Our screening laboratories run colour and turbidity assays in small volumes, on readers, washers and robots of several makes.
We need a clear, flat-bottomed 384-well assay plate that is used once and thrown away.

1. Quantity: 500,000 a year.
2. Footprint 127.76 x 85.48 mm, corner radius 1.6 to 4.8 mm, height 14.35 mm; ±0.25 mm on each length (ANSI/SLAS 1 and 2).
3. 16 rows and 24 columns at 4.5 mm pitch. The centre of A1 lies 12.13 mm from the left end and 8.99 mm from the far side (ANSI/SLAS 4).
4. A bottom outside flange 2.41, 6.10 or 7.62 mm high, ±0.38, with a ledge of at least 1.27 mm (ANSI/SLAS 3). Above it, the body measures 122.5 to 124.5 by 80.5 to 82.3 mm for our loose lids, whose walls hang 6.5 mm below the plate's top.
5. Each well takes a 100 µL working fill with at least 1.5 mm free above it.
6. Wells are read straight through, from 400 to 800 nm. The reading area stays at least 1 mm above the bench.
7. A flat adhesive film must close every well separately.
8. Plates stack either way round, with no more than 1 mm of sideways shift from centre. Reading surfaces must not touch the plate below.
9. Filled plates are spun singly at 800 g on a flat carrier, with liquids up to 1.2 g/ml. They also survive a 50 N hand squeeze across the long sides.
10. They meet watery buffers, incubation at 50 °C and wipes with dilute ethanol.
11. Users must see at a glance which end holds column 1.
12. Mass at most 75 g; price aim €0.80 each, before packing.
13. The maker is a clean-room plastics shop. Its tools open in a straight line, without side movements, and one operator looks after several machines.

**Design reasoning**

**What the standards leave open**

Outline, height and well centres are fixed. I can choose the shape of the wells, the floor, the border that carries them and the way plates stack.

The spin is the hardest load. A plate at the 75 g limit, with 384 fills of 100 µL at 1.2 g/ml, weighs 75 + 46 = 121 g. At 800 g that is 0.121 x 9.81 x 800 = 950 N, most of it on wells that may not touch the carrier. The load has to travel sideways to the plate's outer foot.

**Square wells, because round ones run out of height**

At 4.5 mm pitch, a 3.7 mm mouth leaves 0.8 mm of wall between neighbours. A round well of that width, tapering to 3.1 mm, has a mean area of about 9.1 mm². Even 12.35 mm deep, the most that a 1 mm floor and 1 mm of bench clearance allow, it holds only 112 µL. A 100 µL fill would then stand about 1.2 mm below the brim, which misses the 1.5 mm asked for.

A square well of the same width is large enough at 11.35 mm deep. It holds 129 µL to the brim, and 100 µL leaves about 2.2 mm free. Its upright corners have a 0.5 mm radius to lessen wicking. The sides taper by 1.5°, from 3.7 mm at the mouth to 3.1 mm at the floor, so the pins that form them can draw out. The walls grow from 0.8 mm at the top to 1.4 mm at the root. The bottom is flat right to the walls, so all of it is a window.

**One clear moulding instead of a frame and a floor**

A moulded frame with a thin clear sheet bonded beneath would give a thinner window. It would also need 384 tight joints, a second part and a joining station. That works against both the price and an operator who is watching several machines.

Thermoforming from one sheet fails on wall thickness. Each 20 mm² cell of sheet would have to cover about 170 mm² of walls, floor and tops, so a 1 mm sheet would average 0.12 mm.

I choose a single injection moulding with a continuous 1 mm floor. The material is clear medical polystyrene, which passes the 400 to 800 nm band and bears water, dilute ethanol and 50 °C. Cyclic olefin copolymer would be clearer in the ultraviolet, but nobody reads there. At an assumed €12/kg, 64 g of it costs €0.77, nearly the whole price. Polystyrene at an assumed €2.50/kg costs €0.16.

**Hanging the well block from a hollow border**

The well block measures 109.2 x 73.2 mm and is a deep honeycomb, stiff in itself. A solid border round it would add about 18 cm³, or 19 g, and bring the plate to 83 g. So the border is a shell about 1.5 mm thick: deck, skirt, ledge and flange, open downward.

The deck alone is a poor bridge. Spread round the block's 365 mm edge, 950 N gives 2.6 N/mm. At the ends the deck spans 5.6 mm from block to skirt. If the skirt can turn, the bending stress is 2.6 x 5.6 / (1.5²/6) = 39 MPa. Polystyrene breaks at about 45 MPa, so too little is left for a brittle plastic.

Twelve ribs, three on each side, therefore tie the block to skirt and flange through the depth of the hollow. They are 1.2 mm thick at the foot and 1.4 mm under the deck, and stand in line with walls between wells. Their roots have a 1.4 mm radius at the block, where they bear most, and 0.9 mm at the shell. The middle rib on each long side also backs the flange where a gripper presses.

For margin I size the plate for 1000 g and 120 µL a well: (64 + 55) g x 9.81 x 1000 = 1170 N.

**A flange that leaves room for lid and stack**

The 7.62 mm flange leaves 6.7 mm below the plate's top for a lid that hangs 6.5 mm. The flange's own height tolerance could use that up. The 2.41 mm flange, under a 1.5 mm ledge, has only 0.9 mm of depth inside, too little to hold a stack. The 6.10 mm flange gives the lid 8.25 mm and leaves depth for stacking.

The skirt is 123.76 x 81.48 mm at the ledge and 0.2 mm a side smaller at the deck, within the lid's range at both heights. Two of its corners, at A1 and P1, are cut by 8 mm to mark the column 1 end. The flange below keeps all four of its corners, so nests and grippers find the standard outline there. Row letters and column numbers are not drawn here.

**Keeping the windows off the plate below**

The inside of the flange measures 124.76 x 82.48 mm at its foot, before a lead-in 0.5 mm wide and 0.8 mm high. It drops over the skirt of the plate below with 0.7 mm of play a side, and also takes the largest standard top.

The ribs end 1.3 mm above the foot and land on the lower deck, 14.1 mm up, so the stacking pitch is 12.8 mm. The window face lies 2.0 mm above the foot, hence 14.8 mm above the base of the lower plate, whose mouths are at 14.35 mm. That leaves 0.45 mm. Near the block the ribs slope up to the window face, to clear the lower plate's rim.

A 1 mm web stands under each cut corner. It ends level with the ribs, so a plate turned half round still sits flat.

The wall tops and the rim round the block form one plane, 0.25 mm above the deck. A film therefore lands on the wells first and closes each one.

**A straight-pull mould with its gate out of the way**

At an estimated 20 s a shot, 500,000 plates take about 2,800 press hours, so one cavity is enough. The upper half carries 384 polished pins. The lower half forms the hollow and the flat window face. On the long sides the hollow is still 2.4 mm wide below the deck, which leaves that much steel standing in the mould; at the cut corners it narrows to about 1.1 mm. Flange, block and ribs have 0.5° of draft and the skirt has 1.5°. There are no undercuts.

A gate under the floor could mark windows. I put a 20 x 1.4 mm fan gate at the top of the flange on the right end, away from the left end and far side that locate the plate. It is as thick as the roots of the well walls, which it has to pack. A recess, 25 mm wide and 0.45 mm deep at its foot, keeps the cut stub, at most 0.35 mm long, about 0.05 mm inside the nominal footprint.

**From press to stack**

There are no bought parts and nothing is joined. The plate is moulded, taken out, degated with a hot blade, cooled flat, inspected by camera and stacked with its cut corners aligned.

**Verdict against the brief**

- **Quantity:** met by one cavity, if the estimated 20 s cycle holds.
- **Outline, height and grid:** met as drawn at 127.76 x 85.48 x 14.35 mm, with flange corners of 2 mm and A1 at 12.13 and 8.99 mm. Moulded plates must be measured, since shrinkage of about 0.5% brings the two outer columns 0.5 mm closer together unless the mould allows for it.
- **Flange and lid:** met. The ledge is 1.9 mm wide, and 1.6 mm behind the gate recess; between its rounded edges at least 1.3 mm is flat.
- **Fill:** met, with 2.2 mm free.
- **Reading:** bench clearance is met at 2.0 mm. Light transmission is to be tested on blank plates.
- **Film:** one sealing plane is provided; the seal is to be tested.
- **Stacking:** the shift is within 1 mm only at nominal size. Play of 0.69 mm a side gives 0.98 mm diagonally, so 0.02 mm more a side, well within moulding scatter, would miss the limit. Before release the skirt must grow or the flange's opening shrink, within the limits for lids and standard tops. The windows clear the mouths below by 0.45 mm as drawn. With window face and seat both at the bad end of ±0.15 mm, 0.15 mm remains, provided the wall tops below stand no more than 0.25 mm above their deck. Moulded plates must be measured for both.
- **Spin:** to be tested. I estimate up to 27 MPa at the rib roots at 1000 g on a slippery carrier, and 0.4 mm of sag. Faster spins would need a pad under the wells.
- **Hand squeeze:** to be tested, above all between two ribs, where the skirt has no backing.
- **Buffers, ethanol and 50 °C:** served by polystyrene; to be tested. It does not bear organic solvents or an autoclave.
- **Orientation:** met by the two cut corners.
- **Mass:** met at 64 g.
- **Price:** not costed. Polystyrene, one piece, one cavity and no joining serve it.
- **Maker's limits:** the straight pull is met. One operator can look after several machines if take-out, degating and stacking run by themselves.

The weak spots are those of a large, thin moulding: short wall tops, weld lines in the windows, drag marks from the pins and bow from uneven cooling. The flange's foot is also only 0.55 mm wide at the gate recess, against 1.0 mm elsewhere.

design.py (build123d, millimetres) builds the pieces and their assembly, and ends with product, the parts list, where each made piece names the folder of its shop programs. Its other words: bodies: what moves as one, the first standing still; order: each copy with the way it comes from, and how far; carries: the load of its use; yearly: how many are made in a year; spec: the ratings, loads, sizes and flows of such a product; tolerances: datums, sizes and fits that matter, by piece.

FILE: design.py
"""384-well clear flat-bottom assay plate, 120 µL: one polystyrene moulding."""

from math import atan, degrees, radians, tan

from build123d import *


# Flange: SBS plate, ANSI/SLAS 1 to 3, medium flange
LENGTH, WIDTH, HEIGHT = 127.76, 85.48, 14.35
FLANGE_H = 6.1
FLANGE_R = 2
LEDGE = 2

# Skirt and deck: SBS top, the body that a lid goes over
SKIRT_L, SKIRT_W = LENGTH - 2 * LEDGE, WIDTH - 2 * LEDGE
SKIRT_R = 1.2
SKIRT_DRAFT = 1.5
CUT_CORNER = 8  # at A1 and P1
RIM_H = 0.25  # the wells stand above the deck, so that a film lands on them first
DECK_Z = HEIGHT - RIM_H
EDGE_R = 0.3
WALL = 1.5  # flange, ledge, skirt and deck
HOLLOW_R = 1.1  # the hollow's upright corners
LEDGE_R, DECK_R = 0.95, 0.5  # the hollow's edges under ledge and deck
DRAFT = 0.5  # flange, well block and ribs

# Wells: wells 384, ANSI/SLAS 4; the centred grid puts A1 12.13 and 8.99 from the edges
# The row letters and column numbers beside them are lettering and left off
COLUMNS, ROWS, PITCH = 24, 16, 4.5
MOUTH = 3.7
WELL_R = 0.5  # round corners keep liquid from wicking up
WELL_DEPTH = 11.35  # holds 129 µL to the brim
WINDOW = 3.1  # side of the flat well bottom
WELL_TAPER = degrees(atan((MOUTH - WINDOW) / 2 / WELL_DEPTH))
FLOOR = 1
FLOOR_Z = HEIGHT - WELL_DEPTH - FLOOR
RIM = 1  # the wall round the outer wells
BLOCK_L = (COLUMNS - 1) * PITCH + MOUTH + 2 * RIM
BLOCK_W = (ROWS - 1) * PITCH + MOUTH + 2 * RIM

# Ribs: three a side, in line with the walls between wells
RIBS = 3
SIDE_RIB_PITCH, END_RIB_PITCH = 8 * PITCH, 6 * PITCH
RIB = 1.2  # at the foot; the ribs carry the filled wells in a centrifuge
BLOCK_ROOT_R, ROOT_R = 1.4, 0.9  # rib roots at the block, and at skirt, ledge and flange
WEB, WEB_INSET = 1, 3.5  # under the cut corners

# Stacking: the plain inside of the flange takes any SBS top, up to 124.5 x 82.3
SEAT_Z = 1.3  # ribs and webs land on the deck of the plate below
RAMP_W, RAMP_R = 1.6, 3  # the ribs rise to the window face, clear of the rim below
LEAD_W, LEAD_H = 0.5, 0.8  # lead-in all round the flange's foot

# Gate: in the right end, which is no datum, level with the ledge and clear of the resting face
GATE_W, GATE_H = 20, 1.4  # as thick as the roots of the well walls, which it packs
STUB = 0.35  # the most that the degating blade leaves
RECESS_W, RECESS = 25, 0.45  # keeps the stub inside the footprint
RECESS_DRAFT = 5  # at its ends, where the mould halves shut on each other
GATE_X = LENGTH / 2 - RECESS + FLANGE_H * tan(radians(DRAFT))


def drafted(profile, start, end, angle):
    """The profile extruded from height `start` to height `end`, narrowing by `angle` a side."""
    with BuildPart() as prism:
        with BuildSketch(Plane.XY.offset(start)):
            add(profile)
        extrude(amount=end - start)
        sides = prism.faces().filter_by(Plane.XY, reverse=True)
        draft(sides, Plane.XY.offset(start), angle if end > start else -angle)
    return prism.part


def rectangle(length, width, radius=0):
    with BuildSketch() as outline:
        Rectangle(length, width)
        if radius:
            fillet(outline.vertices(), radius)
    return outline.sketch


def skirt_outline(grow=0, radius=SKIRT_R):
    """The skirt where it meets the ledge, grown all round by `grow`."""
    with BuildSketch() as outline:
        Rectangle(SKIRT_L, SKIRT_W)
        chamfer(outline.vertices().group_by(Axis.X)[0], CUT_CORNER)
        if grow:
            offset(amount=grow, kind=Kind.INTERSECTION)
        fillet(outline.vertices(), radius)
    return outline.sketch


def flange_inside(grow=0):
    """The flange's opening at its foot, grown all round by `grow`."""
    return rectangle(LENGTH - 2 * (WALL - grow), WIDTH - 2 * (WALL - grow), HOLLOW_R + grow)


def stepped(flange, ledge_z, skirt, deck_z, radius):
    """Flange and skirt as one solid, the ledge's edges rounded: the shell's outside, or its hollow."""
    with BuildPart() as form:
        add(drafted(flange, 0, ledge_z, DRAFT))
        add(drafted(skirt, ledge_z, deck_z, SKIRT_DRAFT))
        fillet(form.edges().filter_by(Plane.XY).group_by(Axis.Z)[1], radius)
    return form.part


def rib_form():
    """The ribs that tie the well block to skirt and flange."""
    rib = drafted(rectangle(LENGTH, RIB), 0, DECK_Z, -DRAFT)
    with BuildPart() as form:
        with GridLocations(SIDE_RIB_PITCH, 0, RIBS, 1):
            add(rib, rotation=(0, 0, 90))
        with GridLocations(0, END_RIB_PITCH, 1, RIBS):
            add(rib)
    return form.part


def hollow_form():
    """The pockets between shell, well block and ribs, with rounded rib roots."""
    web = drafted(rectangle(2 * CUT_CORNER, WEB), 0, FLANGE_H, -DRAFT)
    with BuildPart() as form:
        add(stepped(flange_inside(), FLANGE_H - WALL, skirt_outline(-WALL, HOLLOW_R), DECK_Z - WALL, LEDGE_R))
        add(drafted(rectangle(BLOCK_L, BLOCK_W, RIM), DECK_Z, 0, DRAFT), mode=Mode.SUBTRACT)
        add(rib_form(), mode=Mode.SUBTRACT)
        # The roots on the block bear most and take the larger radius
        roots = form.edges(Select.NEW).filter_by_position(Axis.Z, SEAT_Z, DECK_Z - 2 * WALL)
        on_block = roots.filter_by(lambda edge: edge.length > DECK_Z - 2 * WALL)
        fillet(roots - on_block, ROOT_R)
        fillet(on_block, BLOCK_ROOT_R)
        fillet(form.edges().group_by(Axis.Z)[-1], DECK_R)
        # A web under each cut corner
        for side in (-1, 1):
            with Locations((WEB_INSET - SKIRT_L / 2, side * (SKIRT_W / 2 - WEB_INSET))):
                add(web, rotation=(0, 0, side * 45), mode=Mode.SUBTRACT)
    return form.part


def seat_form():
    """The room under ribs and windows, which takes the top of the plate below."""
    ramp = rectangle(BLOCK_L + 2 * RAMP_W, BLOCK_W + 2 * RAMP_W)
    with BuildPart() as form:
        add(drafted(flange_inside(), 0, SEAT_Z, DRAFT))
        add(drafted(flange_inside(LEAD_W), 0, LEAD_H, degrees(atan(LEAD_W / LEAD_H))))
        add(drafted(ramp, SEAT_Z, FLOOR_Z, degrees(atan(RAMP_W / (FLOOR_Z - SEAT_Z)))))
        fillet(form.edges().group_by(Axis.Z)[-1], RAMP_R)
    return form.part


def recess_form(reach):
    """The gate recess, open downward and outward over `reach`."""
    with BuildPart() as form:
        with Locations((LENGTH / 2 - RECESS, 0)):
            Box(reach, RECESS_W, FLANGE_H, align=(Align.MIN, Align.CENTER, Align.MIN))
        draft(form.faces().filter_by(Axis.Y), Plane.XY, RECESS_DRAFT)
        draft(form.faces().sort_by(Axis.X)[0], Plane.XY, DRAFT)
    return form.part


def gate_form(reach):
    """The flat gate, from inside the flange's wall to `reach` beyond the recess."""
    with BuildPart() as form:
        with Locations((GATE_X + reach, 0, FLANGE_H)):
            Box(reach + RECESS, GATE_W, GATE_H, align=(Align.MAX, Align.CENTER, Align.MAX))
    return form.part


def well_form():
    """One tapered square well, flat right to its walls so that the whole bottom is a window."""
    with BuildPart() as form:
        add(drafted(rectangle(MOUTH, MOUTH), HEIGHT, HEIGHT - WELL_DEPTH, WELL_TAPER))
        fillet(form.edges().group_by(Axis.Z)[1], WELL_R)
    return form.part


def make_plate():
    with BuildPart() as plate:
        # Flange, skirt and deck, and the top of the well block, which is the sealing plane
        add(stepped(rectangle(LENGTH, WIDTH, FLANGE_R), FLANGE_H, skirt_outline(), DECK_Z, EDGE_R))
        fillet(plate.edges().group_by(Axis.Z)[-1], EDGE_R)
        add(drafted(rectangle(BLOCK_L, BLOCK_W, RIM), DECK_Z, HEIGHT, DRAFT))
        add(hollow_form(), mode=Mode.SUBTRACT)
        add(seat_form(), mode=Mode.SUBTRACT)
        add(recess_form(WALL), mode=Mode.SUBTRACT)
        add(gate_form(STUB))
        with GridLocations(PITCH, PITCH, COLUMNS, ROWS):
            add(well_form(), mode=Mode.SUBTRACT)
    return plate.part


if __name__ == "__main__":
    plate = make_plate()
    assembly = Compound(children=[
        Location((0, 0, 0)) * plate,  # Plate-1
    ])

GRAMS = 64
FILL_GRAMS = COLUMNS * ROWS * 0.12 * 1.2  # 120 µL a well at 1.2 g/ml
RCF = 1000  # one plate, standing on its flange in a flat carrier
WEIGHT = round(GRAMS * 9.81e-3, 2)
GRIP_AT = [0, -WIDTH / 2, FLANGE_H / 2]  # the middle rib backs the flange here
PINCH_AT = [SIDE_RIB_PITCH / 2, -SKIRT_W / 2, FLANGE_H + 1]  # between two ribs
TOP_AT = [0, 0, HEIGHT]
DATUM_X, DATUM_Y = 10 - LENGTH / 2, WIDTH / 2 - 10  # near the A1 corner
A1_X, A1_Y = -(COLUMNS - 1) * PITCH / 2, (ROWS - 1) * PITCH / 2
A1_AT = [A1_X, A1_Y, HEIGHT]
WELL_HALF, WELL_Z = (MOUTH + WINDOW) / 4, HEIGHT - WELL_DEPTH / 2  # a well's wall, halfway down

product = {
    "name": "384-well clear flat-bottom assay plate, 120 µL",
    "yearly": 500000,
    "pieces": {"Plate": {"folder": "plate", "material": "PS medical", "finish": "clear"}},
    "bodies": {"plate": ["Plate-1"]},
    "order": [{"put": ["Plate-1"]}],
    "carries": [{"on": ["Plate-1"], "newtons": 40}],  # a roller pressing on the sealing film
    "tolerances": {"Plate": {  # ANSI/SLAS datums: the resting plane, the left end and the far side
        "datums": [[DATUM_X, (WIDTH - WALL + LEAD_W) / 2, 0], [-LENGTH / 2, 0, 1], [DATUM_X, WIDTH / 2, 1]],
        "features": [
            {"at": TOP_AT, "place": 0.25},
            {"at": [LENGTH / 2, DATUM_Y, 1], "place": 0.25},
            {"at": [DATUM_X, -WIDTH / 2, 1], "place": 0.25},
            # Wells A1 and P24 stand for the grid: two walls and the floor of each
            *[{"at": [side * x, side * y, z], "place": 0.25} for side in (1, -1) for x, y, z in (
                (A1_X - WELL_HALF, A1_Y, WELL_Z), (A1_X, A1_Y + WELL_HALF, WELL_Z), (A1_X, A1_Y, FLOOR_Z + FLOOR))],
            # The window face, bow included, and the stacking seat keep the windows off the plate below
            {"at": [0, 0, FLOOR_Z], "place": 0.15},
            {"at": [0, SKIRT_W / 2 - WALL, SEAT_Z], "place": 0.15},
        ]}},
    "spec": {
        "size": [LENGTH, WIDTH, HEIGHT],
        "grams": GRAMS,
        "mates": [["Plate-1", "SBS plate"], ["Plate-1", "SBS top"], ["Plate-1", "wells 384"]],
        "wetted": ["Plate-1"],
        "meets": ["water", "ethanol"],  # ethanol only diluted, as a wipe
        "range_c": [-20, 60],
        "rcf": RCF,
        "loads": [
            {"on": "Plate-1", "newtons": 15, "way": [0, 1, 0], "at": GRIP_AT},  # a robot's grip
            {"on": "Plate-1", "newtons": 60, "way": [0, 1, 0], "at": PINCH_AT},  # a hard pinch
            {"on": "Plate-1", "newtons": round((GRAMS + FILL_GRAMS) * 9.81e-3 * RCF), "way": [0, 0, -1]},
        ],
        "acts": [
            {"act": "lift", "mate": "bench", "from": 0, "to": 30, "grip": "Plate-1", "at": GRIP_AT,
             "by": ["weight"], "curve": [[0, WEIGHT], [30, WEIGHT]], "source": "worked"},
            {"act": "plate grip", "mate": "gripper", "from": 0, "to": 0.06, "grip": "Plate-1", "at": GRIP_AT,
             "by": ["stiffness of flange and ribs"], "curve": [[0, 0], [0.06, 15]], "source": "worked"},
            {"act": "plate in nest", "mate": "SBS nest", "from": 0, "to": 5, "grip": "Plate-1", "at": GRIP_AT,
             "by": ["friction of the nest's spring"],
             "curve": [[0, -WEIGHT], [1, -WEIGHT], [2, 3], [3, 1.5], [4.9, 1.5], [5, 5]], "source": "usual"},
            {"act": "tip into well", "mate": "tip 10", "from": 0, "to": WELL_DEPTH - 1, "hold": "Plate-1",
             "grip": "Plate-1", "at": A1_AT, "by": ["nothing: the tip stops above the floor"],
             "curve": [[0, 0], [WELL_DEPTH - 1, 0]], "source": "worked"},
            {"act": "plate lid", "mate": "SBS lid", "from": 0, "to": 6.5, "hold": "Plate-1", "grip": "Plate-1",
             "at": TOP_AT, "by": ["weight of the lid"], "curve": [[0, 0.2], [6.5, 0.2]], "source": "worked"},
            {"act": "seal press", "mate": "sealing film", "from": 0, "to": 0.1, "hold": "Plate-1", "grip": "Plate-1",
             "at": TOP_AT, "by": ["adhesive"], "curve": [[0, 0], [0.1, 40]], "source": "usual"},
            {"act": "seal peel", "mate": "sealing film", "from": 0, "to": BLOCK_L, "hold": "Plate-1",
             "grip": "Plate-1", "at": A1_AT, "by": ["adhesive"],
             "curve": [[0, 0], [3, 15], [8, 8], [BLOCK_L - 3, 8], [BLOCK_L, 0]], "source": "usual"},
            {"act": "lift off stack", "mate": "SBS plate", "from": 0, "to": 10, "grip": "Plate-1", "at": GRIP_AT,
             "by": ["weight"], "curve": [[0, WEIGHT], [10, WEIGHT]], "source": "worked"},
        ],
    },
}
